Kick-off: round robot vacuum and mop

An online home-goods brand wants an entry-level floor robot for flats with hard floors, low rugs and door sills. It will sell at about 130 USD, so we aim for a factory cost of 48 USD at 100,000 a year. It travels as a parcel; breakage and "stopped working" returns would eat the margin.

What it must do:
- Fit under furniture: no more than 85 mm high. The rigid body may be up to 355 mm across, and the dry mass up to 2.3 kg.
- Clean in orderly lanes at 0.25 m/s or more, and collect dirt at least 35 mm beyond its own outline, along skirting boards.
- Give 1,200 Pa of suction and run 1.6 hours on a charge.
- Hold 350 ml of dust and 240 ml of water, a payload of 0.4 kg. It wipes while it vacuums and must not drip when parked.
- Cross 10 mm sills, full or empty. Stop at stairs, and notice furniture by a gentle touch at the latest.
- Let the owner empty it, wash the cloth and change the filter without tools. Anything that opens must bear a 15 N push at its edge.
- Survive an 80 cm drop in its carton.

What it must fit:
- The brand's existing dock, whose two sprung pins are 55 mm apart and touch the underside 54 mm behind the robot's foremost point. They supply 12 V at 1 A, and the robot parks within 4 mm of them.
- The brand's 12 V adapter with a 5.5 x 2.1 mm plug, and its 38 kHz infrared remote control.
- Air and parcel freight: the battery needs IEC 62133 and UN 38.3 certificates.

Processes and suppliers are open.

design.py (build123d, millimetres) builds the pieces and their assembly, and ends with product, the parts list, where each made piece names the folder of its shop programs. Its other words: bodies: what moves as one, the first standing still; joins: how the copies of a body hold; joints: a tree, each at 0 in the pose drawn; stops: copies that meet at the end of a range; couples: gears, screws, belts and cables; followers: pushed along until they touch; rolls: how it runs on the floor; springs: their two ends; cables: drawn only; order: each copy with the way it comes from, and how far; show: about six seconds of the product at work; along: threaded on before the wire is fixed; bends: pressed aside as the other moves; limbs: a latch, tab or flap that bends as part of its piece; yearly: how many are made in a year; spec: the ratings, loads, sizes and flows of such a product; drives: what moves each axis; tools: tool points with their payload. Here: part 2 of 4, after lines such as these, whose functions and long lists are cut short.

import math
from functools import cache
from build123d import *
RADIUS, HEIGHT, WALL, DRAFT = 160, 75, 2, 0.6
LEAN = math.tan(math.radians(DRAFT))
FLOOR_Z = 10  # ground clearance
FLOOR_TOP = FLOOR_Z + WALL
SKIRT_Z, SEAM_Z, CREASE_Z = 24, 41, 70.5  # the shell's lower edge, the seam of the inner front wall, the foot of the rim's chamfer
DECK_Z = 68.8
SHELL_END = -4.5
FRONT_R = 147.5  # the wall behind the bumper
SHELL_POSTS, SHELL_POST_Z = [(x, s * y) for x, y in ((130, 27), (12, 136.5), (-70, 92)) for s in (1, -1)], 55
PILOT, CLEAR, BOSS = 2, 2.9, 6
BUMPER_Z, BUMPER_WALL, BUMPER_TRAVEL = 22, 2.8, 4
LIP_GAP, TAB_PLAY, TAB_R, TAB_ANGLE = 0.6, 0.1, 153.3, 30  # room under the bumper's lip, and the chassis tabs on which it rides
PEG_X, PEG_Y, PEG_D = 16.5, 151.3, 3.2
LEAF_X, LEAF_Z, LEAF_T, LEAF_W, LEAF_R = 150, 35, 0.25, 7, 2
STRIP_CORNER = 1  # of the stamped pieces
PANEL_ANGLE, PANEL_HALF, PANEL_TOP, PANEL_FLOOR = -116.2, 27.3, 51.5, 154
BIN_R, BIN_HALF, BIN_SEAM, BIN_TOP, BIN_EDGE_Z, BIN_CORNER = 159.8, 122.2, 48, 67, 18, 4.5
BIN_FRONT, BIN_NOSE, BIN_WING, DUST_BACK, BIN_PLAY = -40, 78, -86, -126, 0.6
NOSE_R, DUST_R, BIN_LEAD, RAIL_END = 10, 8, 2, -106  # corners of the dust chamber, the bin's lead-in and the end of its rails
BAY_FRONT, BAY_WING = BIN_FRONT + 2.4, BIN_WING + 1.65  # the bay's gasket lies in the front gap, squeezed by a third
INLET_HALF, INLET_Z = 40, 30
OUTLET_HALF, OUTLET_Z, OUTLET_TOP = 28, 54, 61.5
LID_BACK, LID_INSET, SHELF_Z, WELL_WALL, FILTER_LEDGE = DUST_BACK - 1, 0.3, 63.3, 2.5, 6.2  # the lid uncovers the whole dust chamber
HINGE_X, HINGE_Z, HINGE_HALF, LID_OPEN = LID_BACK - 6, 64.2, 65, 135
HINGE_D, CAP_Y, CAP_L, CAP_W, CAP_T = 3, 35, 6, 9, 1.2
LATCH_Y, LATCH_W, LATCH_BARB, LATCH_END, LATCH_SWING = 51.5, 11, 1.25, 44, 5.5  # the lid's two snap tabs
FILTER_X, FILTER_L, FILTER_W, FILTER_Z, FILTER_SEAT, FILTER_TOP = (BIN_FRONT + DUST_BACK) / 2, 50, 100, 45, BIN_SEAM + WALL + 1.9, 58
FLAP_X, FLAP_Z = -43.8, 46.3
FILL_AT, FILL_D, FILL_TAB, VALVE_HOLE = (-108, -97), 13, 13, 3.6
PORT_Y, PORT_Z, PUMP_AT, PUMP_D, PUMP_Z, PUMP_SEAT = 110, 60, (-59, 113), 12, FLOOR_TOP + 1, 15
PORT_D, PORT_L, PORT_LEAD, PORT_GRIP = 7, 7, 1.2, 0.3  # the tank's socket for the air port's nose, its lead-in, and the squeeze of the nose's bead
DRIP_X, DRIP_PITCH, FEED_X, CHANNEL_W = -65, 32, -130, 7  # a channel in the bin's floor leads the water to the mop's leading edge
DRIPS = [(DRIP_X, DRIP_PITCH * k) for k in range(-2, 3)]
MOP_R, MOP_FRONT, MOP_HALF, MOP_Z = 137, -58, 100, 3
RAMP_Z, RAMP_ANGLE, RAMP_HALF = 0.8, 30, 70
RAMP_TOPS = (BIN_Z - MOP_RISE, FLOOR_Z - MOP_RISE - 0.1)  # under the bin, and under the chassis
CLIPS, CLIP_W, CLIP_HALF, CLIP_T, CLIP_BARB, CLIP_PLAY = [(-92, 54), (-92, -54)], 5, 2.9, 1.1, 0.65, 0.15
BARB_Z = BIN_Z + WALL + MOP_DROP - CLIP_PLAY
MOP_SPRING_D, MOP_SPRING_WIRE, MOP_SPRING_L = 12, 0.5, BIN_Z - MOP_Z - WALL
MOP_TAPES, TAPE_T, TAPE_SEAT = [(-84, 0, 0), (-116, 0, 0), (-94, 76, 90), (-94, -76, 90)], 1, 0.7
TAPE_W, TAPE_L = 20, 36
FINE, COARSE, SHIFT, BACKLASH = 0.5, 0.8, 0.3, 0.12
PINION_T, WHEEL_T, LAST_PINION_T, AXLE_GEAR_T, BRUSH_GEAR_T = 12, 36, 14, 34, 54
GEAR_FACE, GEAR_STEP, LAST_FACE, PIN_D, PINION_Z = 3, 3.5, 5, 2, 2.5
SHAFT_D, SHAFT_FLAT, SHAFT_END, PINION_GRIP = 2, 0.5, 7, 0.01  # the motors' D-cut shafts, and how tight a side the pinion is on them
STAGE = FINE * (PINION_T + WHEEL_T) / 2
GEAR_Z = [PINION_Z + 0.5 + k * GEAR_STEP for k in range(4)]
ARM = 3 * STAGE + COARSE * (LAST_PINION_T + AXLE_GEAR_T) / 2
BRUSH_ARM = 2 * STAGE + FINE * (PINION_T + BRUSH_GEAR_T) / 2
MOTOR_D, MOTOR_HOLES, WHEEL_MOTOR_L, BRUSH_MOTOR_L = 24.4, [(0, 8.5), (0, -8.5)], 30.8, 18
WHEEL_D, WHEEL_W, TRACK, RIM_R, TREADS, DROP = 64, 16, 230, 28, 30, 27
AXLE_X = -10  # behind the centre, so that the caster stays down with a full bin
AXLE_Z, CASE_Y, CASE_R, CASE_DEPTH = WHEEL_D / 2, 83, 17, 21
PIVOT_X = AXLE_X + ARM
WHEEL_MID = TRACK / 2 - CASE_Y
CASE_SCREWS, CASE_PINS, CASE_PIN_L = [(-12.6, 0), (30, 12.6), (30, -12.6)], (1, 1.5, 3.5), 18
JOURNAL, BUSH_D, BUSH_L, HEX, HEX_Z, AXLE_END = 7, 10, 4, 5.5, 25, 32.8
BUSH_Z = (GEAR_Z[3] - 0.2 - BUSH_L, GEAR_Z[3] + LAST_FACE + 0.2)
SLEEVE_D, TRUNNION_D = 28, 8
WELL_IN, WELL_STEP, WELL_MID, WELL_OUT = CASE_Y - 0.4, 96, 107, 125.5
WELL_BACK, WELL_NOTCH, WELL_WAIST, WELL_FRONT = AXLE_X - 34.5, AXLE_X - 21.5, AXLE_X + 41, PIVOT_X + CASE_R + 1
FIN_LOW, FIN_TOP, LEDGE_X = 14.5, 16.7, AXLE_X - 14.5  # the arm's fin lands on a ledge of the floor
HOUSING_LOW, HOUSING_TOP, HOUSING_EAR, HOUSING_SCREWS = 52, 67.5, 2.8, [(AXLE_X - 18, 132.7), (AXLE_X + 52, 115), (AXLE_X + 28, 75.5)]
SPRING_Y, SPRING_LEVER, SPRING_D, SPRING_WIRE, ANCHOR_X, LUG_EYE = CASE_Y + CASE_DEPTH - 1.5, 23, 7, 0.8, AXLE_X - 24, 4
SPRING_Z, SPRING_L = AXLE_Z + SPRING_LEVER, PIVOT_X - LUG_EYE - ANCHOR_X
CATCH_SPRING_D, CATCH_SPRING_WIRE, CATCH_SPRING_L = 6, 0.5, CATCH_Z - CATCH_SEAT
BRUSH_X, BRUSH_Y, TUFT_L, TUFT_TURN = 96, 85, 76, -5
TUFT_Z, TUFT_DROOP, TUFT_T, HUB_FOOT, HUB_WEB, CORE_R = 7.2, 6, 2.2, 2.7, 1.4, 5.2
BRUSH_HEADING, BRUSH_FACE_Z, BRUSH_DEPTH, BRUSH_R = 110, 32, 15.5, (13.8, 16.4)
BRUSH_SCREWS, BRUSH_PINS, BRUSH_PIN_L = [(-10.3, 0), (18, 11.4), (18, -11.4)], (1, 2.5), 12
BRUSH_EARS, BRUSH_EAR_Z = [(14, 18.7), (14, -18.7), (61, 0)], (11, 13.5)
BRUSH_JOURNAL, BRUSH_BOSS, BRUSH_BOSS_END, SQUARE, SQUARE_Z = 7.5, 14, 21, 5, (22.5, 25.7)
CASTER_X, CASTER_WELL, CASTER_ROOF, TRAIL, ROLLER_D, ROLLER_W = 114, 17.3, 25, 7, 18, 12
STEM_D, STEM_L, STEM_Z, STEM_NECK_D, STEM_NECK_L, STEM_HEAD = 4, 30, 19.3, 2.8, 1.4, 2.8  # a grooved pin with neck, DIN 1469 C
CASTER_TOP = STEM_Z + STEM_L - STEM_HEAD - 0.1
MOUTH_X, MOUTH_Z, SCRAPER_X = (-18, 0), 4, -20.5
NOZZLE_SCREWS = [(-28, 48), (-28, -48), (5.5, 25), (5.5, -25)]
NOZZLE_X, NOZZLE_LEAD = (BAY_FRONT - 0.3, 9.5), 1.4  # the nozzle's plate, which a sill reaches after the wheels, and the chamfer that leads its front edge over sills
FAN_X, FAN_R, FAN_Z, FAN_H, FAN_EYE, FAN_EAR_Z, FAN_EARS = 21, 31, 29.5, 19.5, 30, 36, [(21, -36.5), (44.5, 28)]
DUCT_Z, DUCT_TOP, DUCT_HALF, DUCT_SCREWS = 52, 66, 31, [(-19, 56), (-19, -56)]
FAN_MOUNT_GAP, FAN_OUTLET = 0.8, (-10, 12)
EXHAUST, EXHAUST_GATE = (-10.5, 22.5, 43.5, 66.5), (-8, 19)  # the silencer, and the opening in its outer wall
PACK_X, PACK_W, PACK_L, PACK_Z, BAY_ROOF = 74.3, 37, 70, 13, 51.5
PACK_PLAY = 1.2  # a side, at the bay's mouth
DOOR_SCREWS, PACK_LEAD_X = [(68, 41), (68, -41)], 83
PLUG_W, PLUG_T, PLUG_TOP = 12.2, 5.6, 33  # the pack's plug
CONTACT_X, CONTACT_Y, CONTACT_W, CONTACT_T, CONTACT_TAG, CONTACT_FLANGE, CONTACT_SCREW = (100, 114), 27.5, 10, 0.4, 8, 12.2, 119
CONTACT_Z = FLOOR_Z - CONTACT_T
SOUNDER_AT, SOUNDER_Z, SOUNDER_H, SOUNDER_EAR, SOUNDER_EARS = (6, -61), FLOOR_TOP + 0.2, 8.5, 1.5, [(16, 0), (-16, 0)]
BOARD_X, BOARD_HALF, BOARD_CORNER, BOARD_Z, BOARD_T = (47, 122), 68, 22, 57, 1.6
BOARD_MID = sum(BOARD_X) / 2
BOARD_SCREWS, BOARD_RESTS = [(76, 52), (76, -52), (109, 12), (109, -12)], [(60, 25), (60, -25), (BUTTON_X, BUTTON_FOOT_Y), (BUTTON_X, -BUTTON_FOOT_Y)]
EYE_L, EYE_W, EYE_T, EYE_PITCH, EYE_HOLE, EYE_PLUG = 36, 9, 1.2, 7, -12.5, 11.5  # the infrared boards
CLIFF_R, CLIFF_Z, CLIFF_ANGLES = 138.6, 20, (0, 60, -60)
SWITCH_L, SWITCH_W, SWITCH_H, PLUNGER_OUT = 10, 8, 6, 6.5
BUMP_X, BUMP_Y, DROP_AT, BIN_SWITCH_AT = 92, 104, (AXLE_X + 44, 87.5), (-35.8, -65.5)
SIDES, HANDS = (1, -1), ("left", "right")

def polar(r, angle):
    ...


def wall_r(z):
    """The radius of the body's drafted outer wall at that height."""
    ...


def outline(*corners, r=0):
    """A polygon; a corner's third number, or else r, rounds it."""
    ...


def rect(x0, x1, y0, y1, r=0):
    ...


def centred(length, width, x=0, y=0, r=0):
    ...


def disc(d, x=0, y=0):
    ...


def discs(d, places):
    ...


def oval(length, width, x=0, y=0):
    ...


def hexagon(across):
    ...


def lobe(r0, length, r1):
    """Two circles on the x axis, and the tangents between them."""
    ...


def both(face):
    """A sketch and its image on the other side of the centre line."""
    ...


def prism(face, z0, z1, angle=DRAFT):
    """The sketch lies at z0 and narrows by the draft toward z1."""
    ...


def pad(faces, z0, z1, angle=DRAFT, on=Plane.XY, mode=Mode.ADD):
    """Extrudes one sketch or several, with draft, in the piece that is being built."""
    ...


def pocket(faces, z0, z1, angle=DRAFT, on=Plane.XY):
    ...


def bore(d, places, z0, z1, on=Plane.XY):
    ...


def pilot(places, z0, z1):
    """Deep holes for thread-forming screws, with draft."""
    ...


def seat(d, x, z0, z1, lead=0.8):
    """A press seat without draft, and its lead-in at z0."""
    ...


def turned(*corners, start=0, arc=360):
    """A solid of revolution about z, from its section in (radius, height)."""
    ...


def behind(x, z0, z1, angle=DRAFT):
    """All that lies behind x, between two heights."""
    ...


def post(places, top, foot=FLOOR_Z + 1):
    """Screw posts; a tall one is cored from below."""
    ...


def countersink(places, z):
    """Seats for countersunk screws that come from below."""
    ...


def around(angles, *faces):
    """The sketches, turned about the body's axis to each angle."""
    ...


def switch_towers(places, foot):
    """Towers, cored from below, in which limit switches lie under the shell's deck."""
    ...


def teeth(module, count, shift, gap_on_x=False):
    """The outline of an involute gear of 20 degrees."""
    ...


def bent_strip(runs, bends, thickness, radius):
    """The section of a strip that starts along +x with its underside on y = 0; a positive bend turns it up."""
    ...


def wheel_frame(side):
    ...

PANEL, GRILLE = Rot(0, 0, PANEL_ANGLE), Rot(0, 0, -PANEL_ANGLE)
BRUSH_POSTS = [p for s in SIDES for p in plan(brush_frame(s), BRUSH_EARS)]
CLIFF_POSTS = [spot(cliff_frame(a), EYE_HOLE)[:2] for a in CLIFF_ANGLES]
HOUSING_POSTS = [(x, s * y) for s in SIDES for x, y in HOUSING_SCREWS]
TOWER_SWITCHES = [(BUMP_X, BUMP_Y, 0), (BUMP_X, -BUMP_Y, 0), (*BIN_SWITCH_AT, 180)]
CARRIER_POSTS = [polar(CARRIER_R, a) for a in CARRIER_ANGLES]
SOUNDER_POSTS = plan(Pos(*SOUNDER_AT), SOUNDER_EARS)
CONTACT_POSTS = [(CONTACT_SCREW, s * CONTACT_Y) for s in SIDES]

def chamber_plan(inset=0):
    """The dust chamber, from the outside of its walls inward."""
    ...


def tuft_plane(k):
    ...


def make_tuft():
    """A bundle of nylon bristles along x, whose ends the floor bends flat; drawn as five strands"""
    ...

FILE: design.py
@cache
def make_brush_core():
    """The hard middle of a side brush, which takes the square and the screw; three lugs key it in the rubber"""
    top, seat = (BRUSH_FACE_Z - z for z in SQUARE_Z)
    with BuildPart() as core:
        add(turned((0, HUB_FOOT), (CORE_R, HUB_FOOT), (CORE_R - 0.1, top), (0, top)))
        pad(around((60, 180, 300), rect(CORE_R - 1, CORE_R + 3.5, -2.5, 2.5, 1)), HUB_FOOT, seat - HUB_WEB, 0)
        pocket(centred(SQUARE + 0.04, SQUARE + 0.04), top, seat, 0)
        chamfer(core.faces().sort_by(Axis.Z)[-1].inner_wires()[0].edges(), 0.3)
        pocket(disc(5.4), HUB_FOOT, seat - HUB_WEB)
        bore(CLEAR, [(0, 0)], HUB_FOOT, seat)
    return core.part


def make_brush_hub():
    """It stands at its height above the floor, and its bevel rides over edges"""
    top, seat = (BRUSH_FACE_Z - z for z in SQUARE_Z)
    with BuildPart() as hub:
        add(turned((0, HUB_FOOT), (9.8, HUB_FOOT), (12.95, TUFT_Z - 2), (13, TUFT_Z - 1.1), (12.9, top - 0.5, 0.3), (0, top - 0.5), start=60))
        for k in range(3):
            add(tuft_plane(k).location * Plane.YZ.location * turned((0, 10), (2.8, 10), (2.6, 27), (0, 27)))
        add([tuft_plane(k).location * make_tuft() for k in range(3)], mode=Mode.SUBTRACT)
        pocket(disc(21.6), top + 1, seat, 2)
        add(make_brush_core(), mode=Mode.SUBTRACT)
        bore(2 * CORE_R - 1, [(0, 0)], HUB_FOOT, top)
    return hub.part


# Chassis
def well_plan(grow=0):
    """The left wheel's opening, which holds the arm and the wheel."""
    g, out, into = grow, 1.5 + grow, 3.5 - grow
    return outline((WELL_NOTCH - g, WELL_IN - g, out), (WELL_FRONT + g, WELL_IN - g, out), (WELL_FRONT + g, WELL_MID + g, out), (WELL_WAIST + g, WELL_MID + g, into), (WELL_WAIST + g, WELL_OUT + g, out),
                   (WELL_BACK - g, WELL_OUT + g, out), (WELL_BACK - g, WELL_STEP - g, out), (WELL_NOTCH - g, WELL_STEP - g, into))


def half_bearings(side):
    """The seats of an arm's two trunnions, parted between the chassis and the wheel housing."""
    return [wheel_frame(side) * prism(disc(SLEEVE_D + 0.3), -4, 1, 0), wheel_frame(side) * prism(disc(TRUNNION_D + 0.3), CASE_DEPTH, CASE_DEPTH + 7, 0)]


def bay_plan(grow=0):
    g = grow + BIN_PLAY
    half = [(BAY_FRONT + grow, BIN_NOSE + g, NOSE_R - 1 + grow), (BAY_WING + grow, BIN_NOSE + g, 3 - grow), (BAY_WING + grow, BIN_HALF + g, 1.5 + grow), (-RADIUS - 10, BIN_HALF + g)]
    return outline(*half, *[(x, -y, *r) for x, y, *r in half[::-1]])


def bay():
    return prism(bay_plan(0.25), DECK_Z, FLOOR_Z)


def hood(grow=0):
    """The suction channel, from the mouth up to the bin's inlet."""
    back, half = (BAY_FRONT + 1 if grow else BIN_FRONT - 5), INLET_HALF + grow
    low, high = rect(back, MOUTH_X[1] + 1.5 + grow, -half - 0.4, half + 0.4), rect(back, BIN_FRONT + 12 + grow / 2, -half, half)
    return Solid.make_loft([low.outer_wire().moved(Pos(0, 0, FLOOR_Z + grow / 2)), high.outer_wire().moved(Pos(0, 0, BIN_SEAM + grow))], ruled=True)


def pack_bay(grow=0):
    """The pack's bay, with a pocket at each end: one for its plug, one for a finger."""
    half, end = PLUG_W / 2 + 1 + grow, PACK_L / 2 + PLUG_T + 2 + grow
    return [centred(PACK_W + 2 * (PACK_PLAY + grow), PACK_L + 2 * (PACK_PLAY + grow), PACK_X, r=1 + grow), rect(PACK_LEAD_X - half, PACK_LEAD_X + half, -end, end, 1 + grow)]


def stem_bore():
    """The bore of the caster's socket, whose lip snaps into the stem's neck."""
    r, lip, foot = STEM_D / 2 + 0.06, STEM_D / 2 - 0.3, CASTER_TOP - STEM_NECK_L + 0.2
    return Pos(CASTER_X, 0) * turned((0, CASTER_ROOF - 2), (r + 0.6, CASTER_ROOF - 2), (r + 0.6, CASTER_ROOF), (r + 0.1, CASTER_ROOF + 0.5), (r, foot - 0.5), (lip, foot + 0.2), (lip, CASTER_TOP - 0.4), (0, CASTER_TOP - 0.4))


def door_tabs(grow=0):
    return both(rect(DOOR_SCREWS[0][0] - 6 - grow, PACK_LEAD_X + 8.5 + grow, PACK_L / 2 - 2, DOOR_SCREWS[0][1] + 5 + grow, 2 + grow))


def lead_gate():
    """The opening by which the battery's lead leaves its bay."""
    return prism(centred(PLUG_W - 1.2, 9, PACK_LEAD_X, PACK_L / 2 + PLUG_T + 2), BAY_ROOF + WALL + 1, PLUG_TOP + 5)


def make_chassis():
    lip = wall_r(SKIRT_Z) - WALL - 0.2
    rear = turned((0, FLOOR_Z), (RADIUS - 20, FLOOR_Z, 4), (RADIUS - 0.5, SKIRT_Z - 3, 1), (RADIUS - 0.46, SKIRT_Z), (lip, SKIRT_Z), (lip - 0.2, SEAM_Z), (0, SEAM_Z))
    rear_room = turned((0, FLOOR_TOP), (RADIUS - 20.5, FLOOR_TOP, 2), (lip - 1.5, SKIRT_Z - 2.6), (lip - 1.3, SEAM_Z), (0, SEAM_Z))
    front = turned((0, FLOOR_Z), (FRONT_R - 3.5, FLOOR_Z), (FRONT_R - 0.11, FLOOR_Z + 3.5), (FRONT_R, SKIRT_Z), (FRONT_R - 0.2, SEAM_Z), (0, SEAM_Z))
    front_room = turned((0, FLOOR_TOP), (FRONT_R - 4.3, FLOOR_TOP), (FRONT_R - 2.2, FLOOR_TOP + 2.2), (FRONT_R - 1.9, SEAM_Z), (0, SEAM_Z))
    room = turned((0, FLOOR_Z + 1), (RADIUS - 20.3, FLOOR_Z + 1), (lip - 1.5, SKIRT_Z - 3.6), (lip - 1.5, SKIRT_Z), (156.1, SKIRT_Z), (155.6, DECK_Z), (0, DECK_Z))
    aft = lambda x: behind(x, SKIRT_Z, SEAM_Z + 1) + behind(x, SKIRT_Z, 0)
    inner_aft = behind(SHELL_END - WALL, SEAM_Z, 0)
    x0, x1, y0, y1 = EXHAUST
    with BuildPart() as chassis:
        # The dish: a low rim with a lip behind, a wall in front
        add([rear & aft(SHELL_END), front - behind(SHELL_END - 1, 0, HEIGHT, 0)])
        add([rear_room & inner_aft, front_room - behind(SHELL_END - 4, 0, HEIGHT, 0), behind(SHELL_END - WALL, SEAM_Z, SKIRT_Z + 2)], mode=Mode.SUBTRACT)
        pocket([side * rect(150, RADIUS, -PANEL_HALF - 2.2, PANEL_HALF + 2.2) for side in (PANEL, GRILLE)], SKIRT_Z + 3, SKIRT_Z)
        ribs = [(PANEL, -14), (PANEL, PANEL_HALF - 1), (GRILLE, 0), (GRILLE, 1 - PANEL_HALF)]  # they back the switch panel and the grille
        add([prism(side * rect(143.5, RADIUS, y - 1.3, y + 1.3), FLOOR_Z, PANEL_TOP + 2) & room for side, y in ribs])
        # Tabs that guide and hold the bumper, and the leaf spring's pad
        pad([*both(rect(PEG_X - 8.5, PEG_X + 5.5, FRONT_R - 2.5, PEG_Y + 3.3, 1.5)), *around((TAB_ANGLE, -TAB_ANGLE), rect(FRONT_R - 1.5, TAB_R, -8, 8, 1))], SKIRT_Z, BUMPER_Z + 0.25)
        pocket(both(oval(PEG_D + BUMPER_TRAVEL + 0.5, PEG_D + 0.4, PEG_X - BUMPER_TRAVEL / 2 - 0.2, PEG_Y)), BUMPER_Z, SKIRT_Z, 0)
        pad(rect(FRONT_R - 1.5, LEAF_X + (LEAF_Z - SKIRT_Z) * LEAN, -6, 6), SKIRT_Z, SEAM_Z - 1)
        pad(rect(LEAF_X - 6.3, FRONT_R - 1, -2.9, 2.9), FLOOR_Z + 2.5, SEAM_Z - 2)
        bore(PILOT, [(0, LEAF_Z)], LEAF_X - 7, LEAF_X + 1, Plane.YZ)
        # The bin's bay with its ramped rails, its stops and the tower of its switch
        add(prism(bay_plan(WALL + 0.6), FLOOR_Z, DECK_Z) & room)
        switch_towers(TOWER_SWITCHES[2:], FLOOR_Z)
        rail = outline((BAY_FRONT + 5, BIN_NOSE - 6), (RAIL_END, BIN_NOSE - 6, 2), (RAIL_END, BIN_NOSE + 3, 2), (BIN_WING + 6, 110), (BAY_FRONT + 5, 110))
        ramp = Plane.XZ.location * prism(outline((RAIL_END - 1, FLOOR_Z), (0, FLOOR_Z), (0, FLOOR_TOP), (RAIL_END + 7, FLOOR_TOP), (RAIL_END - 1, FLOOR_Z + 0.4)), -RADIUS, RADIUS, 0)
        add(bay() - [prism(face, FLOOR_Z, FLOOR_TOP, 0) & ramp for face in both(rail)], mode=Mode.SUBTRACT)
        pad(both(rect(BIN_FRONT - 0.1, BAY_FRONT + 1, 56, 58.2)), FLOOR_Z, BIN_SEAM - 20, 0.1)
        pocket(rect(BAY_FRONT - 2, BAY_FRONT + 4, -DUCT_HALF - 0.5, DUCT_HALF + 0.5), DECK_Z, DUCT_Z)
        pocket(both(centred(8, LATCH_W + 2, BAY_FRONT + 1, LATCH_Y)), DECK_Z, LATCH_END - 1)
        bore(4.9, [(PORT_Y, PORT_Z)], BIN_WING, BIN_WING + 7, Plane.YZ)
        # Suction channel, the silencer with the wall that turns its air to the rear, and the pump's socket
        add(hood(WALL))
        add(hood(), mode=Mode.SUBTRACT)
        pad(discs(BOSS, NOZZLE_SCREWS), FLOOR_Z + 1, FLOOR_Z + 8.5)
        bore(PILOT, NOZZLE_SCREWS, FLOOR_Z, FLOOR_Z + 7)
        pad(rect(x0 - 2.2, x1 + 2.2, y0 - 2.2, y1 + 2.2, 3), FLOOR_Z + 1, DUCT_Z)
        pocket(rect(x0 - 0.4, x1 + 0.4, y0 - 0.4, y1 + 0.4, 1.2), DUCT_Z, FLOOR_TOP)
        pocket(rect(FAN_OUTLET[0] - 0.4, FAN_OUTLET[1] + 0.5, y0 - 3, y0 + 1), DUCT_Z, FAN_Z - 0.3)
        pocket(rect(*EXHAUST_GATE, y1 - 1, y1 + 3), DUCT_Z, FLOOR_TOP + 2)
        pad(rect(x1 - 0.2, x1 + 2.1, y1 + 0.5, WELL_IN - 1), FLOOR_Z + 1, DUCT_Z)
        pocket(rect(x1 - 2, x1 + 4, WELL_IN - WALL - 0.4, WELL_IN), DUCT_Z, AXLE_Z, 0.3)
        pad(disc(PUMP_SEAT + 3.8, *PUMP_AT), FLOOR_Z + 1, FLOOR_TOP + 12)
        pocket(disc(PUMP_SEAT, *PUMP_AT), FLOOR_TOP + 12, FLOOR_TOP)
        # Wheel wells: the floor stays under each pivot, and as a ledge that ends the arm's drop
        floors = [prism(face, FLOOR_Z, FLOOR_TOP, 0) for face in (rect(PIVOT_X + 1.5, RADIUS, -RADIUS, RADIUS), rect(WELL_NOTCH - 1, LEDGE_X, 4 - WELL_STEP, WELL_STEP - 4))]
        pad(both(well_plan(WALL + 0.2)), FLOOR_Z + 1, AXLE_Z)
        add([prism(face, AXLE_Z, FLOOR_Z) - floors for face in both(well_plan())], mode=Mode.SUBTRACT)
        add([seat for s in SIDES for seat in half_bearings(s)], mode=Mode.SUBTRACT)
        pad(both(rect(WELL_BACK - 1, ANCHOR_X + 0.45, SPRING_Y - 1.8, SPRING_Y + 1.8)), FLOOR_Z, SPRING_Z + 3)
        pocket(both(rect(WELL_BACK - 2, WELL_BACK + 1.2, SPRING_Y - 3, SPRING_Y + 3)), HEIGHT, AXLE_Z)
        pocket(both(rect(ANCHOR_X - 6.5, ANCHOR_X - 3, SPRING_Y - 3, SPRING_Y + 3)), SPRING_Z + 3, SPRING_Z - 1.5)
        # Battery bay, caster well and the dock contacts' recesses
        recess = lambda grow: rect(CONTACT_X[1] - 0.9 - grow, CONTACT_SCREW + 4 + grow, CONTACT_Y - CONTACT_W / 2 - 0.25 - 3 * grow, CONTACT_Y + CONTACT_W / 2 + 0.25 + grow)
        pad(both(recess(1.6)), FLOOR_Z + 1, CONTACT_FLANGE + WALL)
        pad(discs(BOSS, CONTACT_POSTS), FLOOR_TOP, CONTACT_FLANGE + 8.5)
        pocket(both(recess(0)), FLOOR_Z, CONTACT_FLANGE + CONTACT_T)
        bore(PILOT, CONTACT_POSTS, CONTACT_FLANGE, CONTACT_FLANGE + 7)
        pad(pack_bay(WALL), FLOOR_Z + 1, BAY_ROOF + WALL)
        pad(door_tabs(WALL), FLOOR_Z + 1, FLOOR_TOP + WALL)
        pad(discs(BOSS + 0.4, DOOR_SCREWS), FLOOR_TOP, FLOOR_TOP + 8.5)
        pad(disc(2 * (CASTER_WELL + WALL), CASTER_X), FLOOR_Z + 1, CASTER_ROOF + WALL)
        pad(disc(STEM_D + 3.4, CASTER_X), CASTER_ROOF + 1, CASTER_TOP)
        pad(discs(4, BOARD_RESTS), BAY_ROOF + 1, BOARD_Z)
        pocket(pack_bay(), FLOOR_Z, BAY_ROOF)
        pocket(door_tabs(0.3), FLOOR_Z, FLOOR_TOP)
        add(lead_gate(), mode=Mode.SUBTRACT)
        bore(PILOT, DOOR_SCREWS, FLOOR_TOP, FLOOR_TOP + 7)
        pocket(disc(2 * CASTER_WELL, CASTER_X), FLOOR_Z, CASTER_ROOF)
        add([stem_bore(), Pos(CASTER_X, 0) * turned((0, CASTER_TOP - 0.4), (STEM_D / 2 - 0.3, CASTER_TOP - 0.4), (STEM_D / 2 + 0.1, CASTER_TOP), (0, CASTER_TOP))], mode=Mode.SUBTRACT)
        pocket([centred(10, 1.4, CASTER_X), centred(1.4, 10, CASTER_X)], CASTER_TOP, CASTER_TOP - 11)  # four fingers: the caster pulls out with about 20 N
        # Openings for the sounder, brush shafts, cliff sensors and the dock contacts' tags
        pocket([Pos(*SOUNDER_AT) * oval(15, 3.6, 0, 5.5 * k) for k in (-1, 0, 1)], FLOOR_Z, FLOOR_TOP, 0)
        bore(BRUSH_BOSS + 0.4, [(BRUSH_X, s * BRUSH_Y) for s in SIDES], FLOOR_Z, FLOOR_TOP)
        pocket([Rot(0, 0, a) * centred(6.2, 15.2, CLIFF_R, r=1) for a in CLIFF_ANGLES], FLOOR_Z, FLOOR_TOP, 0)
        pocket(both(centred(1.3, CONTACT_W + 0.5, CONTACT_X[0] + 0.3, CONTACT_Y)), FLOOR_Z, FLOOR_TOP, 0)
        # Posts
        post(HOUSING_POSTS, AXLE_Z)
        post(BRUSH_POSTS, BRUSH_FACE_Z - BRUSH_EAR_Z[1])
        post(CLIFF_POSTS, CLIFF_Z)
        post(CARRIER_POSTS, SEAM_Z)
        post(SOUNDER_POSTS, SOUNDER_Z + SOUNDER_H - SOUNDER_EAR)
        post(FAN_EARS, FAN_EAR_Z - FAN_MOUNT_GAP)
        post(DUCT_SCREWS, DUCT_Z)
        post(BOARD_SCREWS[:2], BOARD_Z)
        post(BOARD_SCREWS[2:], BOARD_Z, CASTER_ROOF + 1)
        pad(discs(10.8, SHELL_POSTS), FLOOR_Z + 1, SHELL_POST_Z + 1.5)
        pocket(discs(7.1, SHELL_POSTS), FLOOR_Z, SHELL_POST_Z - WALL)
        pocket(discs(BOSS + 0.7, SHELL_POSTS), SHELL_POST_Z + 1.5, SHELL_POST_Z)
        bore(CLEAR, SHELL_POSTS, SHELL_POST_Z - WALL, SHELL_POST_Z)
    return chassis.part


def make_battery_door():
    with BuildPart() as door:
        pad([centred(PACK_W + 2 * PACK_PLAY - 0.5, PACK_L + 2 * PACK_PLAY - 0.5, PACK_X, r=1), *door_tabs()], FLOOR_Z, FLOOR_TOP, 0)
        pad([centred(PACK_W - 2, 1.2, PACK_X, y) for y in (-24, 0, 24)], FLOOR_TOP, PACK_Z)
        countersink(DOOR_SCREWS, FLOOR_Z)
    return door.part


def make_nozzle():
    (back, front), half, under = NOZZLE_X, INLET_HALF - 0.05, FLOOR_Z - WALL
    wedge = lambda corners, y, z0, z1: Plane.XZ.location * prism(outline(*corners), -50, 50, 0) & prism(rect(corners[0][0], 0, -y, y), z0, z1)
    with BuildPart() as nozzle:
        pad([rect(back, front, -half - 4, half + 4, 2), *discs(9, NOZZLE_SCREWS[:2])], under, FLOOR_Z, 0)
        pocket(outline((front - NOZZLE_LEAD, under), (front, under), (front, under + NOZZLE_LEAD)), -50, 50, 0, Plane.XZ)
        add(wedge([(back, FLOOR_Z), (MOUTH_X[0], FLOOR_Z), (back + 2.8, INLET_Z), (back, INLET_Z)], half + 0.25, FLOOR_Z, INLET_Z))
        # The lip that holds the scraper, and the skids beside the mouth
        pad(rect(SCRAPER_X - 2.5, MOUTH_X[0], -half - 0.5, half + 0.5), under, MOUTH_Z)
        skids = Plane.XZ.location * prism(outline((MOUTH_X[0] - 1, under), (MOUTH_X[0] - 1, MOUTH_Z), (MOUTH_X[1], MOUTH_Z), (MOUTH_X[1] + 8, under)), -50, 50, 0)
        add([skids & prism(face, under, MOUTH_Z) for face in both(rect(back, front, half - 1.4, half + 0.5))])
        pocket(rect(*MOUTH_X, -half + 1.4, half - 1.4), under, FLOOR_Z, 0)
        add(wedge([(back + 2.2, under), (SCRAPER_X - 2.5, under), (SCRAPER_X - 2.6, FLOOR_Z + 2.7), (back + 2.2, INLET_Z - 2.5)], half - 1.8, under, INLET_Z), mode=Mode.SUBTRACT)
        pocket(centred(1.7, 2 * half - 2.6, SCRAPER_X), MOUTH_Z, FLOOR_Z - 1)
        countersink(NOZZLE_SCREWS, under)
    return nozzle.part


def duct_room():
    x0, x1 = BAY_FRONT - 1, FAN_X + 21
    side = outline((x0, DUCT_Z + WALL), (x1 + 1, DUCT_Z + WALL + 0.85), (x1 + 1, DUCT_TOP - WALL - 0.85), (x0, DUCT_TOP - WALL))
    return prism(outline((x0, -DUCT_HALF + WALL), (x1, -19, 17), (x1, 19, 17), (x0, DUCT_HALF - WALL)), DUCT_Z, DUCT_TOP, 0) & Plane.XZ.location * prism(side, -50, 50, 0)


def make_fan_duct():
    x1, y0 = EXHAUST[1:3]
    with BuildPart() as duct:
        pad(outline((BAY_FRONT, -DUCT_HALF), (FAN_X + 23, -21, 19), (FAN_X + 23, 21, 19), (BAY_FRONT, DUCT_HALF)), DUCT_Z, DUCT_TOP)
        # Its ears; the left one also covers the silencer and the way from it
        (ex, ey), _ = DUCT_SCREWS
        pad([outline((ex - 4.5, -ey - 4.5, 4), (ex + 4.5, -ey - 4.5, 4), (ex + 12, -20), (ex - 9, -20)),
             outline((ex - 4.5, 20), (FAN_OUTLET[1] + 3, 20), (FAN_OUTLET[1] + 3, y0 - 2, 3), (x1 + 2, y0 - 2, 3), (x1 + 2, WELL_IN - 2.5, 1), (ex - 4.5, WELL_IN - 2.5, 3))], DUCT_Z, DUCT_Z + WALL, 0)
        pad(rect(FAN_OUTLET[0] - 0.1, FAN_OUTLET[1] + 0.2, y0 - 2, y0 - 0.4), DUCT_Z, FAN_Z + FAN_H + 0.2)
        add(duct_room(), mode=Mode.SUBTRACT)
        bore(FAN_EYE, [(FAN_X, 0)], DUCT_Z, DUCT_Z + 5)
        bore(CLEAR, DUCT_SCREWS, DUCT_Z, DUCT_Z + WALL)
    return duct.part


def make_cliff_hood():
    """It lies on an infrared board, between the board's face at z = 0 and the floor."""
    depth = CLIFF_Z - FLOOR_TOP
    with BuildPart() as shade:
        pad(centred(18, 8.4, r=1.5), 0, depth)
        pad(centred(15, 6, r=1), depth, depth + 1.7)
        pocket([centred(6, 5.6, s * (EYE_PITCH / 2 + 0.2), r=0.8) for s in SIDES], 0, depth - 1)
        bore(3.8, [(s * EYE_PITCH / 2, 0) for s in SIDES], depth - 1, depth + 1.7)
    return shade.part


def make_dock_contact():
    """Its plate lies on z = 0 and starts at x = 0, where the solder tag stands."""
    t, (x0, x1) = CONTACT_T, CONTACT_X
    with BuildPart() as contact:
        pad(bent_strip(contact_runs(), (90, 90, -90), t, t), -CONTACT_W / 2, CONTACT_W / 2, 0, Plane((0, 0, CONTACT_TAG), x_dir=(0, 0, -1), z_dir=(0, -1, 0)))
        fillet(contact.edges().filter_by(lambda e: abs(e.length - t) < 0.01), STRIP_CORNER)
        bore(CLEAR, [(CONTACT_SCREW - x0, 0)], CONTACT_FLANGE - CONTACT_Z, CONTACT_FLANGE - CONTACT_Z + t)
    return contact.part


def contact_runs():
    """The flats of a dock contact: tag, plate, leg and flange."""
    t, (x0, x1) = CONTACT_T, CONTACT_X
    return CONTACT_TAG - 2 * t, x1 - x0 - 4 * t, CONTACT_FLANGE - CONTACT_Z - 3 * t, CONTACT_SCREW + 3.6 - x1 - t


# Gears
def d_cut(inset=0):
    return (disc(SHAFT_D - 2 * inset) & rect(-SHAFT_D, SHAFT_FLAT - inset, -SHAFT_D, SHAFT_D)).face()


def make_pinion():
    """The shaft's flat drives it; its closed nose lies between the shaft's end and a post of the cover."""
    with BuildPart() as pinion:
        pad(teeth(FINE, PINION_T, SHIFT), 0, GEAR_STEP, 0)
        pad(disc(4), GEAR_STEP, SHAFT_END + 1 - PINION_Z, 0)
        pocket(d_cut(PINION_GRIP), 0, SHAFT_END - PINION_Z, 0)
        chamfer(pinion.faces().sort_by(Axis.Z)[0].inner_wires()[0].edges(), 0.3)
    return pinion.part


def cluster(module, count, face):
    with BuildPart() as gear:
        pad(teeth(FINE, WHEEL_T, -SHIFT, True), 0, GEAR_FACE, 0)
        pad(teeth(module, count, SHIFT), GEAR_FACE, GEAR_STEP + face, 0)
        bore(PIN_D + 0.1, [(0, 0)], 0, GEAR_STEP + face)
    return gear.part


def make_cluster_gear():
    return cluster(FINE, PINION_T, GEAR_FACE)


def make_third_gear():
    return cluster(COARSE, LAST_PINION_T, LAST_FACE)


def make_axle_gear():
    z0, z1 = GEAR_Z[3], GEAR_Z[3] + LAST_FACE
    with BuildPart() as gear:
        pad(teeth(COARSE, AXLE_GEAR_T, -SHIFT, True), z0, z1, 0)
        for face, web in ((z0, z0 + 1.4), (z1, z1 - 1.4)):
            pocket(disc(20) - disc(BUSH_D), face, web, 5)
        pad(disc(JOURNAL - 0.15), z0, BUSH_Z[0] + 0.2)
        pad(disc(JOURNAL - 0.15), z1, HEX_Z)
        pad(hexagon(HEX), HEX_Z, AXLE_END)
        chamfer(gear.faces().sort_by(Axis.Z)[0].edges(), 0.4)
        pocket(disc(3.4), BUSH_Z[0], HEX_Z - 2.5)
        pilot([(0, 0)], AXLE_END, HEX_Z - 1)
    return gear.part


def make_brush_gear():
    with BuildPart() as gear:
        pad(teeth(FINE, BRUSH_GEAR_T, -SHIFT, True), GEAR_Z[2], GEAR_Z[2] + GEAR_FACE, 0)
        pad(disc(5), GEAR_Z[2], GEAR_Z[2] - 4)
        pad(disc(BRUSH_JOURNAL), GEAR_Z[2] + GEAR_FACE, SQUARE_Z[0])
        pad(Rot(0, 0, TUFT_TURN) * centred(SQUARE, SQUARE), *SQUARE_Z)
        chamfer(gear.faces().sort_by(Axis.Z)[-1].edges(), 0.3)
        pocket(disc(2.6), GEAR_Z[2] - 4, SQUARE_Z[1] - 9)
        bore(PILOT, [(0, 0)], SQUARE_Z[1], SQUARE_Z[1] - 7.5)
    return gear.part


def make_bush():
    """It is pressed in against a shoulder, and the axle gear shuts it in."""
    r0, r1 = JOURNAL / 2, BUSH_D / 2 + 0.02
    with BuildPart() as bush:
        add(turned((r0, 0), (r1 - 0.5, 0), (r1 - 0.2, 0.2), (r1, 0.2), (r1, BUSH_L - 0.2), (r1 - 0.2, BUSH_L - 0.2), (r1 - 0.5, BUSH_L), (r0, BUSH_L)))
    return bush.part


# Gearboxes
def case_shell(r0, length, r1, depth, parting, screws, pins):
    """A cup with the motor's seat, a rebate for the cover, screw bosses and the seats of the gear pins."""
    shape = lambda inset: lobe(r0 - inset, length, r1 - inset)
    pad(shape(0), parting, 0)
    if parting < depth:
        pad(shape(0), parting, depth)
    pocket(shape(WALL), depth, WALL)
    pocket(shape(1), depth, depth - WALL)
    pad(discs(5.6, screws), 1, depth - WALL)
    pilot(screws, depth - WALL, WALL)
    bore(6.5, [(0, 0)], 0, WALL)
    bore(2.2, MOTOR_HOLES, 0, WALL)
    for k, foot in enumerate(pins):
        pad(disc(4.4, (k + 1) * STAGE), 1, GEAR_Z[k] - 0.2)
        bore(PIN_D + 0.06, [((k + 1) * STAGE, 0)], GEAR_Z[k], foot)


def cover_plate(r0, length, r1, depth, screws, tops, pin_ends):
    """A lid whose posts shut in the pinion, the gears and their pins."""
    pad(lobe(r0 - 1.15, length, r1 - 1.15), depth - WALL, depth, 0)
    bore(CLEAR, screws, depth - WALL, depth)
    pad([centred(4.4, 1.4), centred(1.4, 4.4)], depth - 1, SHAFT_END + 1.3)
    for k, (top, end) in enumerate(zip(tops, pin_ends)):
        pad(disc(4.6, (k + 1) * STAGE), depth - 1, top + 0.2)
        if end > depth - 1:
            pad(disc(4.6, (k + 1) * STAGE), depth, end + 1)
        pocket(disc(PIN_D + 0.06, (k + 1) * STAGE), end + 0.1, top, -DRAFT)


def make_left_gear_case():
    level, slope = polar(1, DROP)
    fin_end = (AXLE_Z - FLOOR_TOP + FIN_LOW * level) / slope + 0.35
    with BuildPart() as case:
        # The spring's lug, and the fin that ends the drop
        pad(outline((-8, CASE_R - 3), (8, CASE_R - 3), (LUG_EYE - 0.2, SPRING_LEVER + 1.2), (-LUG_EYE + 0.2, SPRING_LEVER + 1.2)) + disc(2 * LUG_EYE, 0, SPRING_LEVER), CASE_DEPTH - 3, CASE_DEPTH, 0)
        pad(outline((ARM + 2, FIN_TOP), (ARM + 2, 11), (ARM + 11, 11), (ARM + 11, FIN_LOW), (fin_end, FIN_LOW), (fin_end, FIN_TOP)), CASE_DEPTH, 0)
        case_shell(CASE_R, ARM, CASE_R, CASE_DEPTH, CASE_DEPTH, CASE_SCREWS, CASE_PINS)
        bore(3, [(0, SPRING_LEVER)], CASE_DEPTH - 3, CASE_DEPTH)
        pad(disc(SLEEVE_D) - disc(MOTOR_D + 0.3), 0, -3, 0)  # the inner trunnion, round the motor
        pad(disc(BUSH_D + 3.8, ARM), 1, BUSH_Z[0] + BUSH_L - 0.3)
        seat(BUSH_D - 0.05, ARM, BUSH_Z[0] + BUSH_L - 0.3, BUSH_Z[0])
        pocket(disc(JOURNAL + 1.5, ARM), BUSH_Z[0], WALL)
    return case.part


def make_right_gear_case():
    with BuildPart() as case:
        add(make_left_gear_case())
        mirror(about=Plane.XZ, mode=Mode.REPLACE)
    return case.part

def make_gear_cover():
    end = WELL_MID - CASE_Y
    with BuildPart() as cover:
        cover_plate(CASE_R, ARM, CASE_R, CASE_DEPTH, CASE_SCREWS, [GEAR_Z[1] + GEAR_FACE, GEAR_Z[2] + GEAR_FACE, GEAR_Z[3] + LAST_FACE], [z + CASE_PIN_L for z in CASE_PINS])
        pad(disc(TRUNNION_D + 4), CASE_DEPTH, end - 0.3)
        pad(disc(TRUNNION_D), CASE_DEPTH, end + 3, 0)
        chamfer(cover.faces().sort_by(Axis.Z)[-1].edges(), 0.5)
        pocket(disc(TRUNNION_D - 3.6), end + 3, CASE_DEPTH)
        pad(disc(BUSH_D + 3.8, ARM), CASE_DEPTH, HEX_Z - 0.5)
        seat(BUSH_D - 0.05, ARM, CASE_DEPTH - WALL, BUSH_Z[1] + BUSH_L)
        bore(JOURNAL + 0.6, [(ARM, 0)], CASE_DEPTH, HEX_Z)
    return cover.part


def make_brush_case():
    r0, r1 = BRUSH_R
    with BuildPart() as case:
        pad([oval(14, 7.4).moved(Pos(x, y) * Rot(0, 0, 90 * (y > 0) - 90 * (y < 0)) * Pos(-3.3, 0)) for x, y in BRUSH_EARS], *BRUSH_EAR_Z[::-1], 0)
        case_shell(r0, BRUSH_ARM, r1, BRUSH_DEPTH, BRUSH_EAR_Z[1], BRUSH_SCREWS, BRUSH_PINS)
        bore(CLEAR, BRUSH_EARS, *BRUSH_EAR_Z)
        pad(disc(8.8, BRUSH_ARM), 1, GEAR_Z[2] - 0.2)
        pocket(disc(5.2, BRUSH_ARM), GEAR_Z[2], WALL)
    return case.part


def make_brush_cover():
    r0, r1 = BRUSH_R
    with BuildPart() as cover:
        cover_plate(r0, BRUSH_ARM, r1, BRUSH_DEPTH, BRUSH_SCREWS, [GEAR_Z[1] + GEAR_FACE, GEAR_Z[2] + GEAR_FACE], [z + BRUSH_PIN_L for z in BRUSH_PINS])
        pad(disc(BRUSH_BOSS + 0.1, BRUSH_ARM), BRUSH_DEPTH, BRUSH_BOSS_END)
        pad(disc(BRUSH_JOURNAL + 3, BRUSH_ARM), BRUSH_DEPTH - 1, GEAR_Z[2] + GEAR_FACE + 0.2)
        pocket(disc(BRUSH_JOURNAL + 0.2, BRUSH_ARM), GEAR_Z[2] + GEAR_FACE, BRUSH_BOSS_END)
    return cover.part


# Wheels and their housings
def make_wheel_hub():
    z0, z1 = WHEEL_MID - WHEEL_W / 2, WHEEL_MID + WHEEL_W / 2
    with BuildPart() as hub:
        add(turned((0, HEX_Z), (5.2, HEX_Z), (5.3, AXLE_END), (RIM_R - WALL, AXLE_END), (RIM_R - 1.9, z0), (RIM_R - 0.1, z0), (RIM_R, WHEEL_MID - 1), (RIM_R + 1, WHEEL_MID - 1),
                   (RIM_R + 1, WHEEL_MID + 1), (RIM_R, WHEEL_MID + 1), (RIM_R - 0.1, z1), (RIM_R - 1.9, z1), (RIM_R - WALL, AXLE_END + WALL), (0, AXLE_END + WALL)))
        pad([disc(11) - disc(8), *[Rot(0, 0, 60 * k) * rect(5, RIM_R - 1, -0.7, 0.7) for k in range(6)]], AXLE_END + 1, z1 - 1)
        pocket(hexagon(HEX + 0.08), HEX_Z - 1, AXLE_END)
        bore(CLEAR, [(0, 0)], AXLE_END, AXLE_END + WALL)
    return hub.part


def make_tyre():
    z0, z1, r = WHEEL_MID - WHEEL_W / 2, WHEEL_MID + WHEEL_W / 2, WHEEL_D / 2
    with BuildPart() as tyre:
        add(turned((RIM_R - 0.1, z0), (r - 1, z0), (r - 0.1, z0 + 1), (r, WHEEL_MID), (r - 0.1, z1 - 1), (r - 1, z1), (RIM_R - 0.1, z1), (RIM_R, WHEEL_MID + 1), (RIM_R + 1, WHEEL_MID + 1),
                   (RIM_R + 1, WHEEL_MID - 1), (RIM_R, WHEEL_MID - 1)))
        # The grooves run right across, so that a sill's edge can sink into them
        for side, middle in ((z0, WHEEL_MID + 0.5), (z1, WHEEL_MID - 0.5)):
            pocket([Rot(0, 0, k * 360 / TREADS) * rect(r - 2, r + 1, -1.6, 1.6) for k in range(TREADS)], side, middle)
    return tyre.part


def make_left_wheel_housing():
    inboard = lambda y: rect(-60, 100, 60, y)
    with BuildPart() as housing:
        pad(well_plan(WALL), AXLE_Z, HOUSING_TOP)
        pocket(inboard(WELL_STEP - 1.6), HOUSING_TOP, HOUSING_LOW)
        pad([oval(14, 7.4).moved(Pos(x, y) * Rot(0, 0, 90 if y > WELL_STEP else -90) * Pos(-3.3, 0)) for x, y in HOUSING_SCREWS], AXLE_Z, AXLE_Z + HOUSING_EAR, 0)
        add(prism(well_plan(), AXLE_Z, HOUSING_TOP - WALL) - prism(inboard(WELL_STEP + 0.4), HOUSING_TOP, HOUSING_LOW - WALL), mode=Mode.SUBTRACT)
        add(half_bearings(1), mode=Mode.SUBTRACT)
        bore(CLEAR, HOUSING_SCREWS, AXLE_Z, AXLE_Z + HOUSING_EAR)
        # The rib that keeps the spring's hook in its notch, the pad that the arm rests against, and the wheel-drop switch's seat
        pad(rect(WELL_BACK - 0.5, ANCHOR_X - 1, SPRING_Y - 0.7, SPRING_Y + 0.7), HOUSING_TOP - 1, SPRING_Z + 3.4)
        pad(rect(AXLE_X, AXLE_X + 4, CASE_Y + 2, CASE_Y + 10), HOUSING_LOW - 1, AXLE_Z + CASE_R - (CASE_DEPTH - 10) * LEAN + 0.01)
        pad(centred(SWITCH_H + 3.2, SWITCH_W + 3.2, *DROP_AT), HOUSING_LOW - 1, HOUSING_LOW + 3)
        pocket(centred(SWITCH_H + 0.2, SWITCH_W + 0.2, *DROP_AT), HOUSING_LOW + 3, HOUSING_LOW, 0)
        bore(3.4, [DROP_AT], HOUSING_LOW - WALL, HOUSING_LOW)
    return housing.part


def make_right_wheel_housing():
    with BuildPart() as housing:
        add(make_left_wheel_housing())
        mirror(about=Plane.XZ, mode=Mode.REPLACE)
    return housing.part


def coil(d, wire, length):
    with BuildPart() as spring:
        pad(disc(d) - disc(d - 2 * wire), 0, length, 0)
    return spring.part


def make_wheel_spring():
    return coil(SPRING_D, SPRING_WIRE, SPRING_L)


def make_mop_spring():
    return coil(MOP_SPRING_D, MOP_SPRING_WIRE, MOP_SPRING_L)


def make_catch_spring():
    return coil(CATCH_SPRING_D, CATCH_SPRING_WIRE, CATCH_SPRING_L)


# Caster; the fork stands at its height above the floor
def make_caster_fork():
    axle, top, half = ROLLER_D / 2, CASTER_ROOF - 0.5, ROLLER_W / 2 + 0.4
    side = lambda corners: Plane.XZ.location * prism(outline(*corners), -20, 20, 0)
    with BuildPart() as fork:
        add(turned((0, top - WALL), (CASTER_WELL - 1.1, top - WALL), (CASTER_WELL - 1.15, top, 0.5), (3.6, top), (3.6, CASTER_ROOF), (0, CASTER_ROOF)))
        cheek = side([(-13, top - 1), (-TRAIL - 4.5, axle - 4.5, 4), (1, axle - 4.5, 4), (12.7, FLOOR_Z + 1.5, 2), (13, top - 1)])  # its ramp lifts the roller onto a threshold
        add(cheek & prism(centred(30, 2 * half + 6), top - 1, 0))
        pocket(centred(50, 2 * half + 0.3), 0, top - WALL)
        bore(2.96, [(-TRAIL, axle)], -15, 15, Plane.XZ)
        pad(disc(STEM_D + 4.2), top - WALL, STEM_Z - 1)
        seat(STEM_D - 0.04, 0, CASTER_ROOF, STEM_Z, 0.5)
    return fork.part


def make_caster_roller():
    r, half = ROLLER_D / 2, ROLLER_W / 2
    with BuildPart() as roller:
        with BuildSketch(Plane.XZ):
            with BuildLine():
                ThreePointArc((r - 1.3, -half + 0.3), (r, 0), (r - 1.3, half - 0.3))
                right = [(r - 2.8, half - 0.3), (r - 2.9, 1), (3.5, 1), (3.4, half), (1.65, half)]
                Polyline((r - 1.3, half - 0.3), *right, *[(x, -z) for x, z in right[::-1]], (r - 1.3, -half + 0.3))
            make_face()
        revolve(axis=Axis.Z)
    return roller.part


# Pieces of the bin, the pump and the mop
def make_bin_lid():
    """It is hinged along its long rear edge and latched at two places in front."""
    under, neck, half = BIN_TOP - WALL, BIN_TOP - 3, HINGE_D / 2 + 0.3
    x0, x1, foot = HINGE_X + half, HINGE_X - half, HINGE_Z - half
    knuckle = outline((LID_BACK + 2, BIN_TOP), (LID_BACK + 2, under), (LID_BACK + 1.3, under), (LID_BACK + 0.3, neck), (x0, neck), (x0, foot, 1.4), (x1, foot, 1.4), (x1, BIN_TOP, 2.2))
    tab = outline(*[(BIN_FRONT + x, z) for x, z in ((-1, BIN_TOP), (1.4, BIN_TOP), (1.4, BIN_SEAM - 1), (2.1, LATCH_END + 0.4), (1.2, LATCH_END), (0.3, BIN_SEAM - 1), (0.1, under), (-1, under))])
    back, front = FILTER_X - FILTER_L / 2 + 1, FILTER_X + FILTER_L / 2 - 0.5
    with BuildPart() as lid:
        pad([chamber_plan(LID_INSET), rect(LID_BACK + 0.9, BIN_WING, -BIN_NOSE + LID_INSET, BIN_NOSE - LID_INSET, 1)], under, BIN_TOP, 0)
        pad(knuckle, -HINGE_HALF + 0.2, HINGE_HALF - 0.2, 0, Plane.XZ)
        # Each pivot spans a notch of the knuckle
        pocket(both(rect(x1 - 2, DUST_BACK + LID_INSET, CAP_Y - CAP_L / 2 - 0.3, CAP_Y + CAP_L / 2 + 0.3, 1)), BIN_TOP, foot, 0)
        pad(disc(HINGE_D, HINGE_X, HINGE_Z), -CAP_Y - CAP_L, CAP_Y + CAP_L, 0, Plane.XZ)
        # Ribs along the air's way hold the filter down, ribs across it stiffen the lid
        pad([rect(back, front, y - 0.75, y + 0.75) for y in (-45, -15, 15, 45)], under + 1, FILTER_TOP + 0.05)
        for x, foot in ((back, FILTER_TOP + 0.05), (back + 13, FILTER_TOP + 2), (front + 5, OUTLET_TOP - 0.5)):
            pad(centred(1.5, 2 * BIN_NOSE - 10, x), under + 1, foot)
        # The snap tabs, each with a window for a barb of the bin
        for s in SIDES:
            pad(tab, s * LATCH_Y - LATCH_W / 2, s * LATCH_Y + LATCH_W / 2, 0, Plane.XZ)
        pocket([rect(s * LATCH_Y - 3, s * LATCH_Y + 3, BIN_SEAM - 0.1, BIN_SEAM + 4.2) for s in SIDES], BIN_FRONT, BIN_FRONT + 2, 0, Plane.YZ)
    return lid.part


def make_hinge_cap():
    """It bridges a pivot of the lid, and is welded in on both sides of it."""
    with BuildPart() as cap:
        pad(centred(CAP_L, CAP_W, r=0.5), 0, CAP_T, 0)
    return cap.part


def make_inlet_flap():
    with BuildPart() as flap:
        pad(disc(3, FLAP_X, FLAP_Z), -INLET_HALF - 5, INLET_HALF + 5, 0, Plane.XZ)
        pad(rect(-INLET_HALF - 2, INLET_HALF + 2, INLET_Z - 1.5, FLAP_Z), FLAP_X - 0.6, FLAP_X + 0.6, 0, Plane.YZ)
    return flap.part


def filter_plan(inset=0):
    return centred(FILTER_L - 2 * inset, FILTER_W - 2 * inset, FILTER_X, r=max(2 - inset, 0.6))


def make_filter_frame():
    """A tray that covers the dust chamber, with the filter's basket in its middle and a tab for finger and thumb on each side."""
    with BuildPart() as frame:
        pad(filter_plan(0.3), FILTER_SEAT, FILTER_Z)
        pad(chamber_plan(WELL_WALL + 0.5), FILTER_SEAT, FILTER_SEAT + 1.5, 0)
        pad(chamber_plan(FILTER_LEDGE + 0.4) - chamber_plan(FILTER_LEDGE + 1.7), FILTER_SEAT, BIN_SEAM + 0.5)
        pad(both(rect(FILTER_X - 0.9, FILTER_X + 0.9, FILTER_W / 2 - 1, BIN_NOSE - 5)), FILTER_SEAT + 1, BIN_TOP - WALL - 0.05)
        pad(filter_plan(0.3), FILTER_SEAT, FILTER_TOP)
        pocket(filter_plan(2), FILTER_TOP, FILTER_Z + 1.5)
        pocket([centred(20, 21.5, FILTER_X + 11 * i, 11.75 * j, 1) for i in (-1, 1) for j in (-3, -1, 1, 3)], FILTER_Z, FILTER_Z + 1.5, 0)
    return frame.part


def make_fill_plug():
    """z = 0 is the underside of its flange and pull tab; a bead holds it in."""
    r = FILL_D / 2
    with BuildPart() as plug:
        add(turned((r - 2, 1.5), (r + 2.8, 1.5), (r + 2.8, 0), (r + 0.4, 0), (r + 0.4, -2.7), (r + 0.8, -3.2), (r + 0.8, -3.6), (r - 0.6, -5.5), (0, -5.5), (0, -3.5), (r - 2.2, -3.5)))
        pad(rect(r - 1, FILL_TAB, -4, 4, 2), 0, 1.5, 0)
    return plug.part


def make_air_port():
    """A grommet in the bay's wall, which lies under z = 0; a bead holds it, and the pump's tube is cemented into its tail.
    A second bead, on its nose, seals in the tank's socket over all of the bin's play."""
    r = PORT_D / 2
    nose = [(r - 1.5, PORT_L), (r - 0.9, PORT_L), (r + PORT_GRIP, PORT_L - 1.5), (r + PORT_GRIP, PORT_L - 2.1), (r - 0.5, PORT_L - 3), (r - 0.5, 0.7)]
    with BuildPart() as port:
        add(turned((1.05, 0.7), *nose, (3.6, 0.7), (3.6, 0), (2.65, 0), (2.65, -2.1), (3, -2.5), (2.6, -7), (1.7, -7), (1.6, -2.5), (1, -2.5)))
    return port.part


def make_pump_sleeve():
    """A soft cup that grips the pump and keeps its noise from the chassis."""
    with BuildPart() as sleeve:
        pad(disc(PUMP_SEAT + 0.4), 12, 0)
        chamfer(sleeve.faces().sort_by(Axis.Z)[0].edges(), 0.5)
        pocket(disc(PUMP_D - 0.4), 12, PUMP_Z - FLOOR_TOP)
    return sleeve.part


def mop_plan(inset=0, front=MOP_FRONT):
    return (disc(2 * (MOP_R - inset)) & outline((-RADIUS, inset - MOP_HALF), (front, inset - MOP_HALF), (front, MOP_HALF - inset), (-RADIUS, MOP_HALF - inset))).face()


def ramp_x(z):
    """Where the underside of the mop's ramp reaches that height."""
    return MOP_FRONT + WALL + (z - RAMP_Z) / math.tan(math.radians(RAMP_ANGLE))


def clip_windows(top):
    """The openings under the clips' barbs."""
    return [prism(rect(x - CLIP_W / 2 - 0.3, x + CLIP_W / 2 + 0.3, y + s * (CLIP_HALF - 0.15), y + s * (CLIP_HALF + CLIP_BARB + 0.9)), 0, top, 0) for x, y in CLIPS for s in SIDES]


def make_mop_plate():
    """Two clips hold it under the bin and let it float; their barbs are ramped both ways, and it pulls off by hand with about 14 N."""
    top, peak = MOP_Z + WALL, BARB_Z + CLIP_BARB
    leg = [(CLIP_HALF - 0.15, MOP_Z + 1), (CLIP_HALF - 0.15, top), (CLIP_HALF, BARB_Z), (CLIP_HALF + CLIP_BARB, peak), (CLIP_HALF - 0.4, peak + 2.4),
           (CLIP_HALF - CLIP_T + 0.05, peak + 2.4), (CLIP_HALF - CLIP_T - 0.25, MOP_Z + 1)]
    with BuildPart() as plate:
        pad(mop_plan(), MOP_Z, RAMP_TOPS[1])
        pocket(mop_plan(1.6, MOP_FRONT + 1), RAMP_TOPS[1], top)
        # The ramp lifts it over sills and shields the cloth's edge
        for height, half in zip(RAMP_TOPS, (RAMP_HALF, MOP_HALF)):
            tip = ramp_x(height - 0.6)
            ramp = outline((MOP_FRONT - 0.05, top), (MOP_FRONT, RAMP_Z), (ramp_x(RAMP_Z), RAMP_Z), (tip, height - 0.6), (tip, height), (tip - 3, height), (ramp_x(top - 2.3), top))
            pad(ramp, -half, half, 0, Plane.XZ)
        # Holes under the drip valves, the groove that spreads their water, and the seats of the hook tapes
        bore(6, DRIPS, MOP_Z, top)
        pocket([centred(3, 2 * MOP_HALF - 12, DRIP_X), *[Pos(x, y) * Rot(0, 0, a) * centred(TAPE_W + 0.5, TAPE_L + 0.5, r=3) for x, y, a in MOP_TAPES]], MOP_Z, MOP_Z + TAPE_SEAT, 0)
        # The clips, each in a cup into which a spring's end coil is wound tight
        pad([disc(MOP_SPRING_D + 2.6, *place) - disc(MOP_SPRING_D - 0.3, *place) for place in CLIPS], top, top + 1.5, 0)
        add(clip_windows(top), mode=Mode.SUBTRACT)
        add([Plane.YZ.location * prism(outline(*[(y + s * v, z) for v, z in leg]), -RADIUS, 0, 0) & prism(centred(CLIP_W, 20, x, y), BARB_Z + 3.5, MOP_Z, -0.5)
             for x, y in CLIPS for s in SIDES])
    return plate.part


# Die-cut pieces: each is a sketch and a thickness. The gaskets are soft semi-closed-cell EPDM foam, which gives 40% under 4 kPa and is then airtight:
# the bin shuts against about 6 N and its lid against about 9 N. The filter's and the silencer's foams are open-cell polyurethane
def bay_gasket_plan():
    """Across the robot, and up."""
    return (rect(-INLET_HALF - 5, INLET_HALF + 5, INLET_Z - 4, DUCT_TOP, 2) - rect(-INLET_HALF, INLET_HALF, INLET_Z, BIN_SEAM, 1) - rect(-OUTLET_HALF, OUTLET_HALF, OUTLET_Z, OUTLET_TOP, 1)).face()


DIE_CUT = {
    "Bay gasket": (bay_gasket_plan, 4),
    "Lid gasket": (lambda: (chamber_plan(0.4) - chamber_plan(3.6)).face(), 2.5),
    "Fan gasket": (lambda: (disc(FAN_EYE + 11) - disc(FAN_EYE + 1)).face(), 4.5),
    "Fan mount": (lambda: (disc(9.2) - disc(3)).face(), 1),
    "Filter gasket": (lambda: (chamber_plan(WELL_WALL + 0.5) - chamber_plan(FILTER_LEDGE + 0.3)).face(), 3),
    "Filter foam": (lambda: filter_plan(1.8), 3),
    "Filter mesh": (lambda: filter_plan(2.2), 0.5),
    "Exhaust foam": (lambda: rect(EXHAUST[0] + 0.1, EXHAUST[1] - 0.1, FLOOR_TOP, DUCT_Z, 1), 5),
    "Battery pad": (lambda: centred(30, 50, r=2), 2),
    "Felt washer": (lambda: (disc(BRUSH_BOSS) - disc(BRUSH_JOURNAL + 0.2)).face(), 1.5),
    "Scraper": (lambda: centred(2 * INLET_HALF - 3.2, FLOOR_Z - 1.5, r=0.5), 1.5),
    "Mop cloth": (lambda: mop_plan(-1, MOP_FRONT - 0.3), MOP_Z),
}


def die_cut(name):
    sketch, thickness = DIE_CUT[name]
    with BuildPart() as piece:
        extrude(sketch(), thickness, dir=(0, 0, 1))
    return piece.part


def make_bay_gasket():
    return die_cut("Bay gasket")


def make_lid_gasket():
    return die_cut("Lid gasket")


def make_fan_gasket():
    return die_cut("Fan gasket")


def make_fan_mount():
    return die_cut("Fan mount")


def make_filter_gasket():
    return die_cut("Filter gasket")


def make_filter_foam():
    return die_cut("Filter foam")


def make_filter_mesh():
    return die_cut("Filter mesh")


def make_exhaust_foam():
    return die_cut("Exhaust foam")


def make_battery_pad():
    return die_cut("Battery pad")


def make_felt_washer():
    return die_cut("Felt washer")


def make_scraper():
    return die_cut("Scraper")


def make_mop_cloth():
    return die_cut("Mop cloth")


# Boards
BOARD_OUTLINE = [(x - BOARD_MID, y) for x, y in ((BOARD_X[0], -BOARD_HALF), (BOARD_X[1] - BOARD_CORNER, -BOARD_HALF), (BOARD_X[1], BOARD_CORNER - BOARD_HALF),
                                                 (BOARD_X[1], BOARD_HALF - BOARD_CORNER), (BOARD_X[1] - BOARD_CORNER, BOARD_HALF), (BOARD_X[0], BOARD_HALF))]


def make_main_board():
    with BuildPart() as board:
        pad(outline(*BOARD_OUTLINE), 0, BOARD_T, 0)
        bore(3, [(x - BOARD_MID, y) for x, y in BOARD_SCREWS], 0, BOARD_T)
    return board.part


def make_infrared_board():
    with BuildPart() as board:
        pad(centred(EYE_L, EYE_W), 0, EYE_T, 0)
        bore(3, [(EYE_HOLE, 0)], 0, EYE_T)
    return board.part


# Bought parts
def tapping_screw(length, countersunk=False):
    shank = [(0, -length), (0.25, -length), (1.3, 2.08 - length)]
    with BuildPart() as screw:
        add(turned(*shank, (1.3, -1.4), (2.5, -0.2), (2.5, 0), (0, 0)) if countersunk else turned(*shank, (1.3, 0), (2.45, 0), (2.45, 1.25), (1.65, 2.16), (0, 2.16)))
        top = 0 if countersunk else 2.16
        pocket([centred(2.4, 0.6), centred(0.6, 2.4)], top, top - 0.9, 0)
    return screw.part


def make_motor_screw():
    with BuildPart() as screw:
        add(turned((0, -4), (0.75, -4), (1, -3.76), (1, 0), (2, 0), (2, 0.72), (1.2, 1.6), (0, 1.6)))
        pocket([centred(2, 0.5), centred(0.5, 2)], 1.6, 0.8, 0)
    return screw.part


def dowel(d, length):
    with BuildPart() as pin:
        pad(disc(d), 0, length, 0)
        chamfer(pin.edges().filter_by(GeomType.CIRCLE), d / 10)
    return pin.part
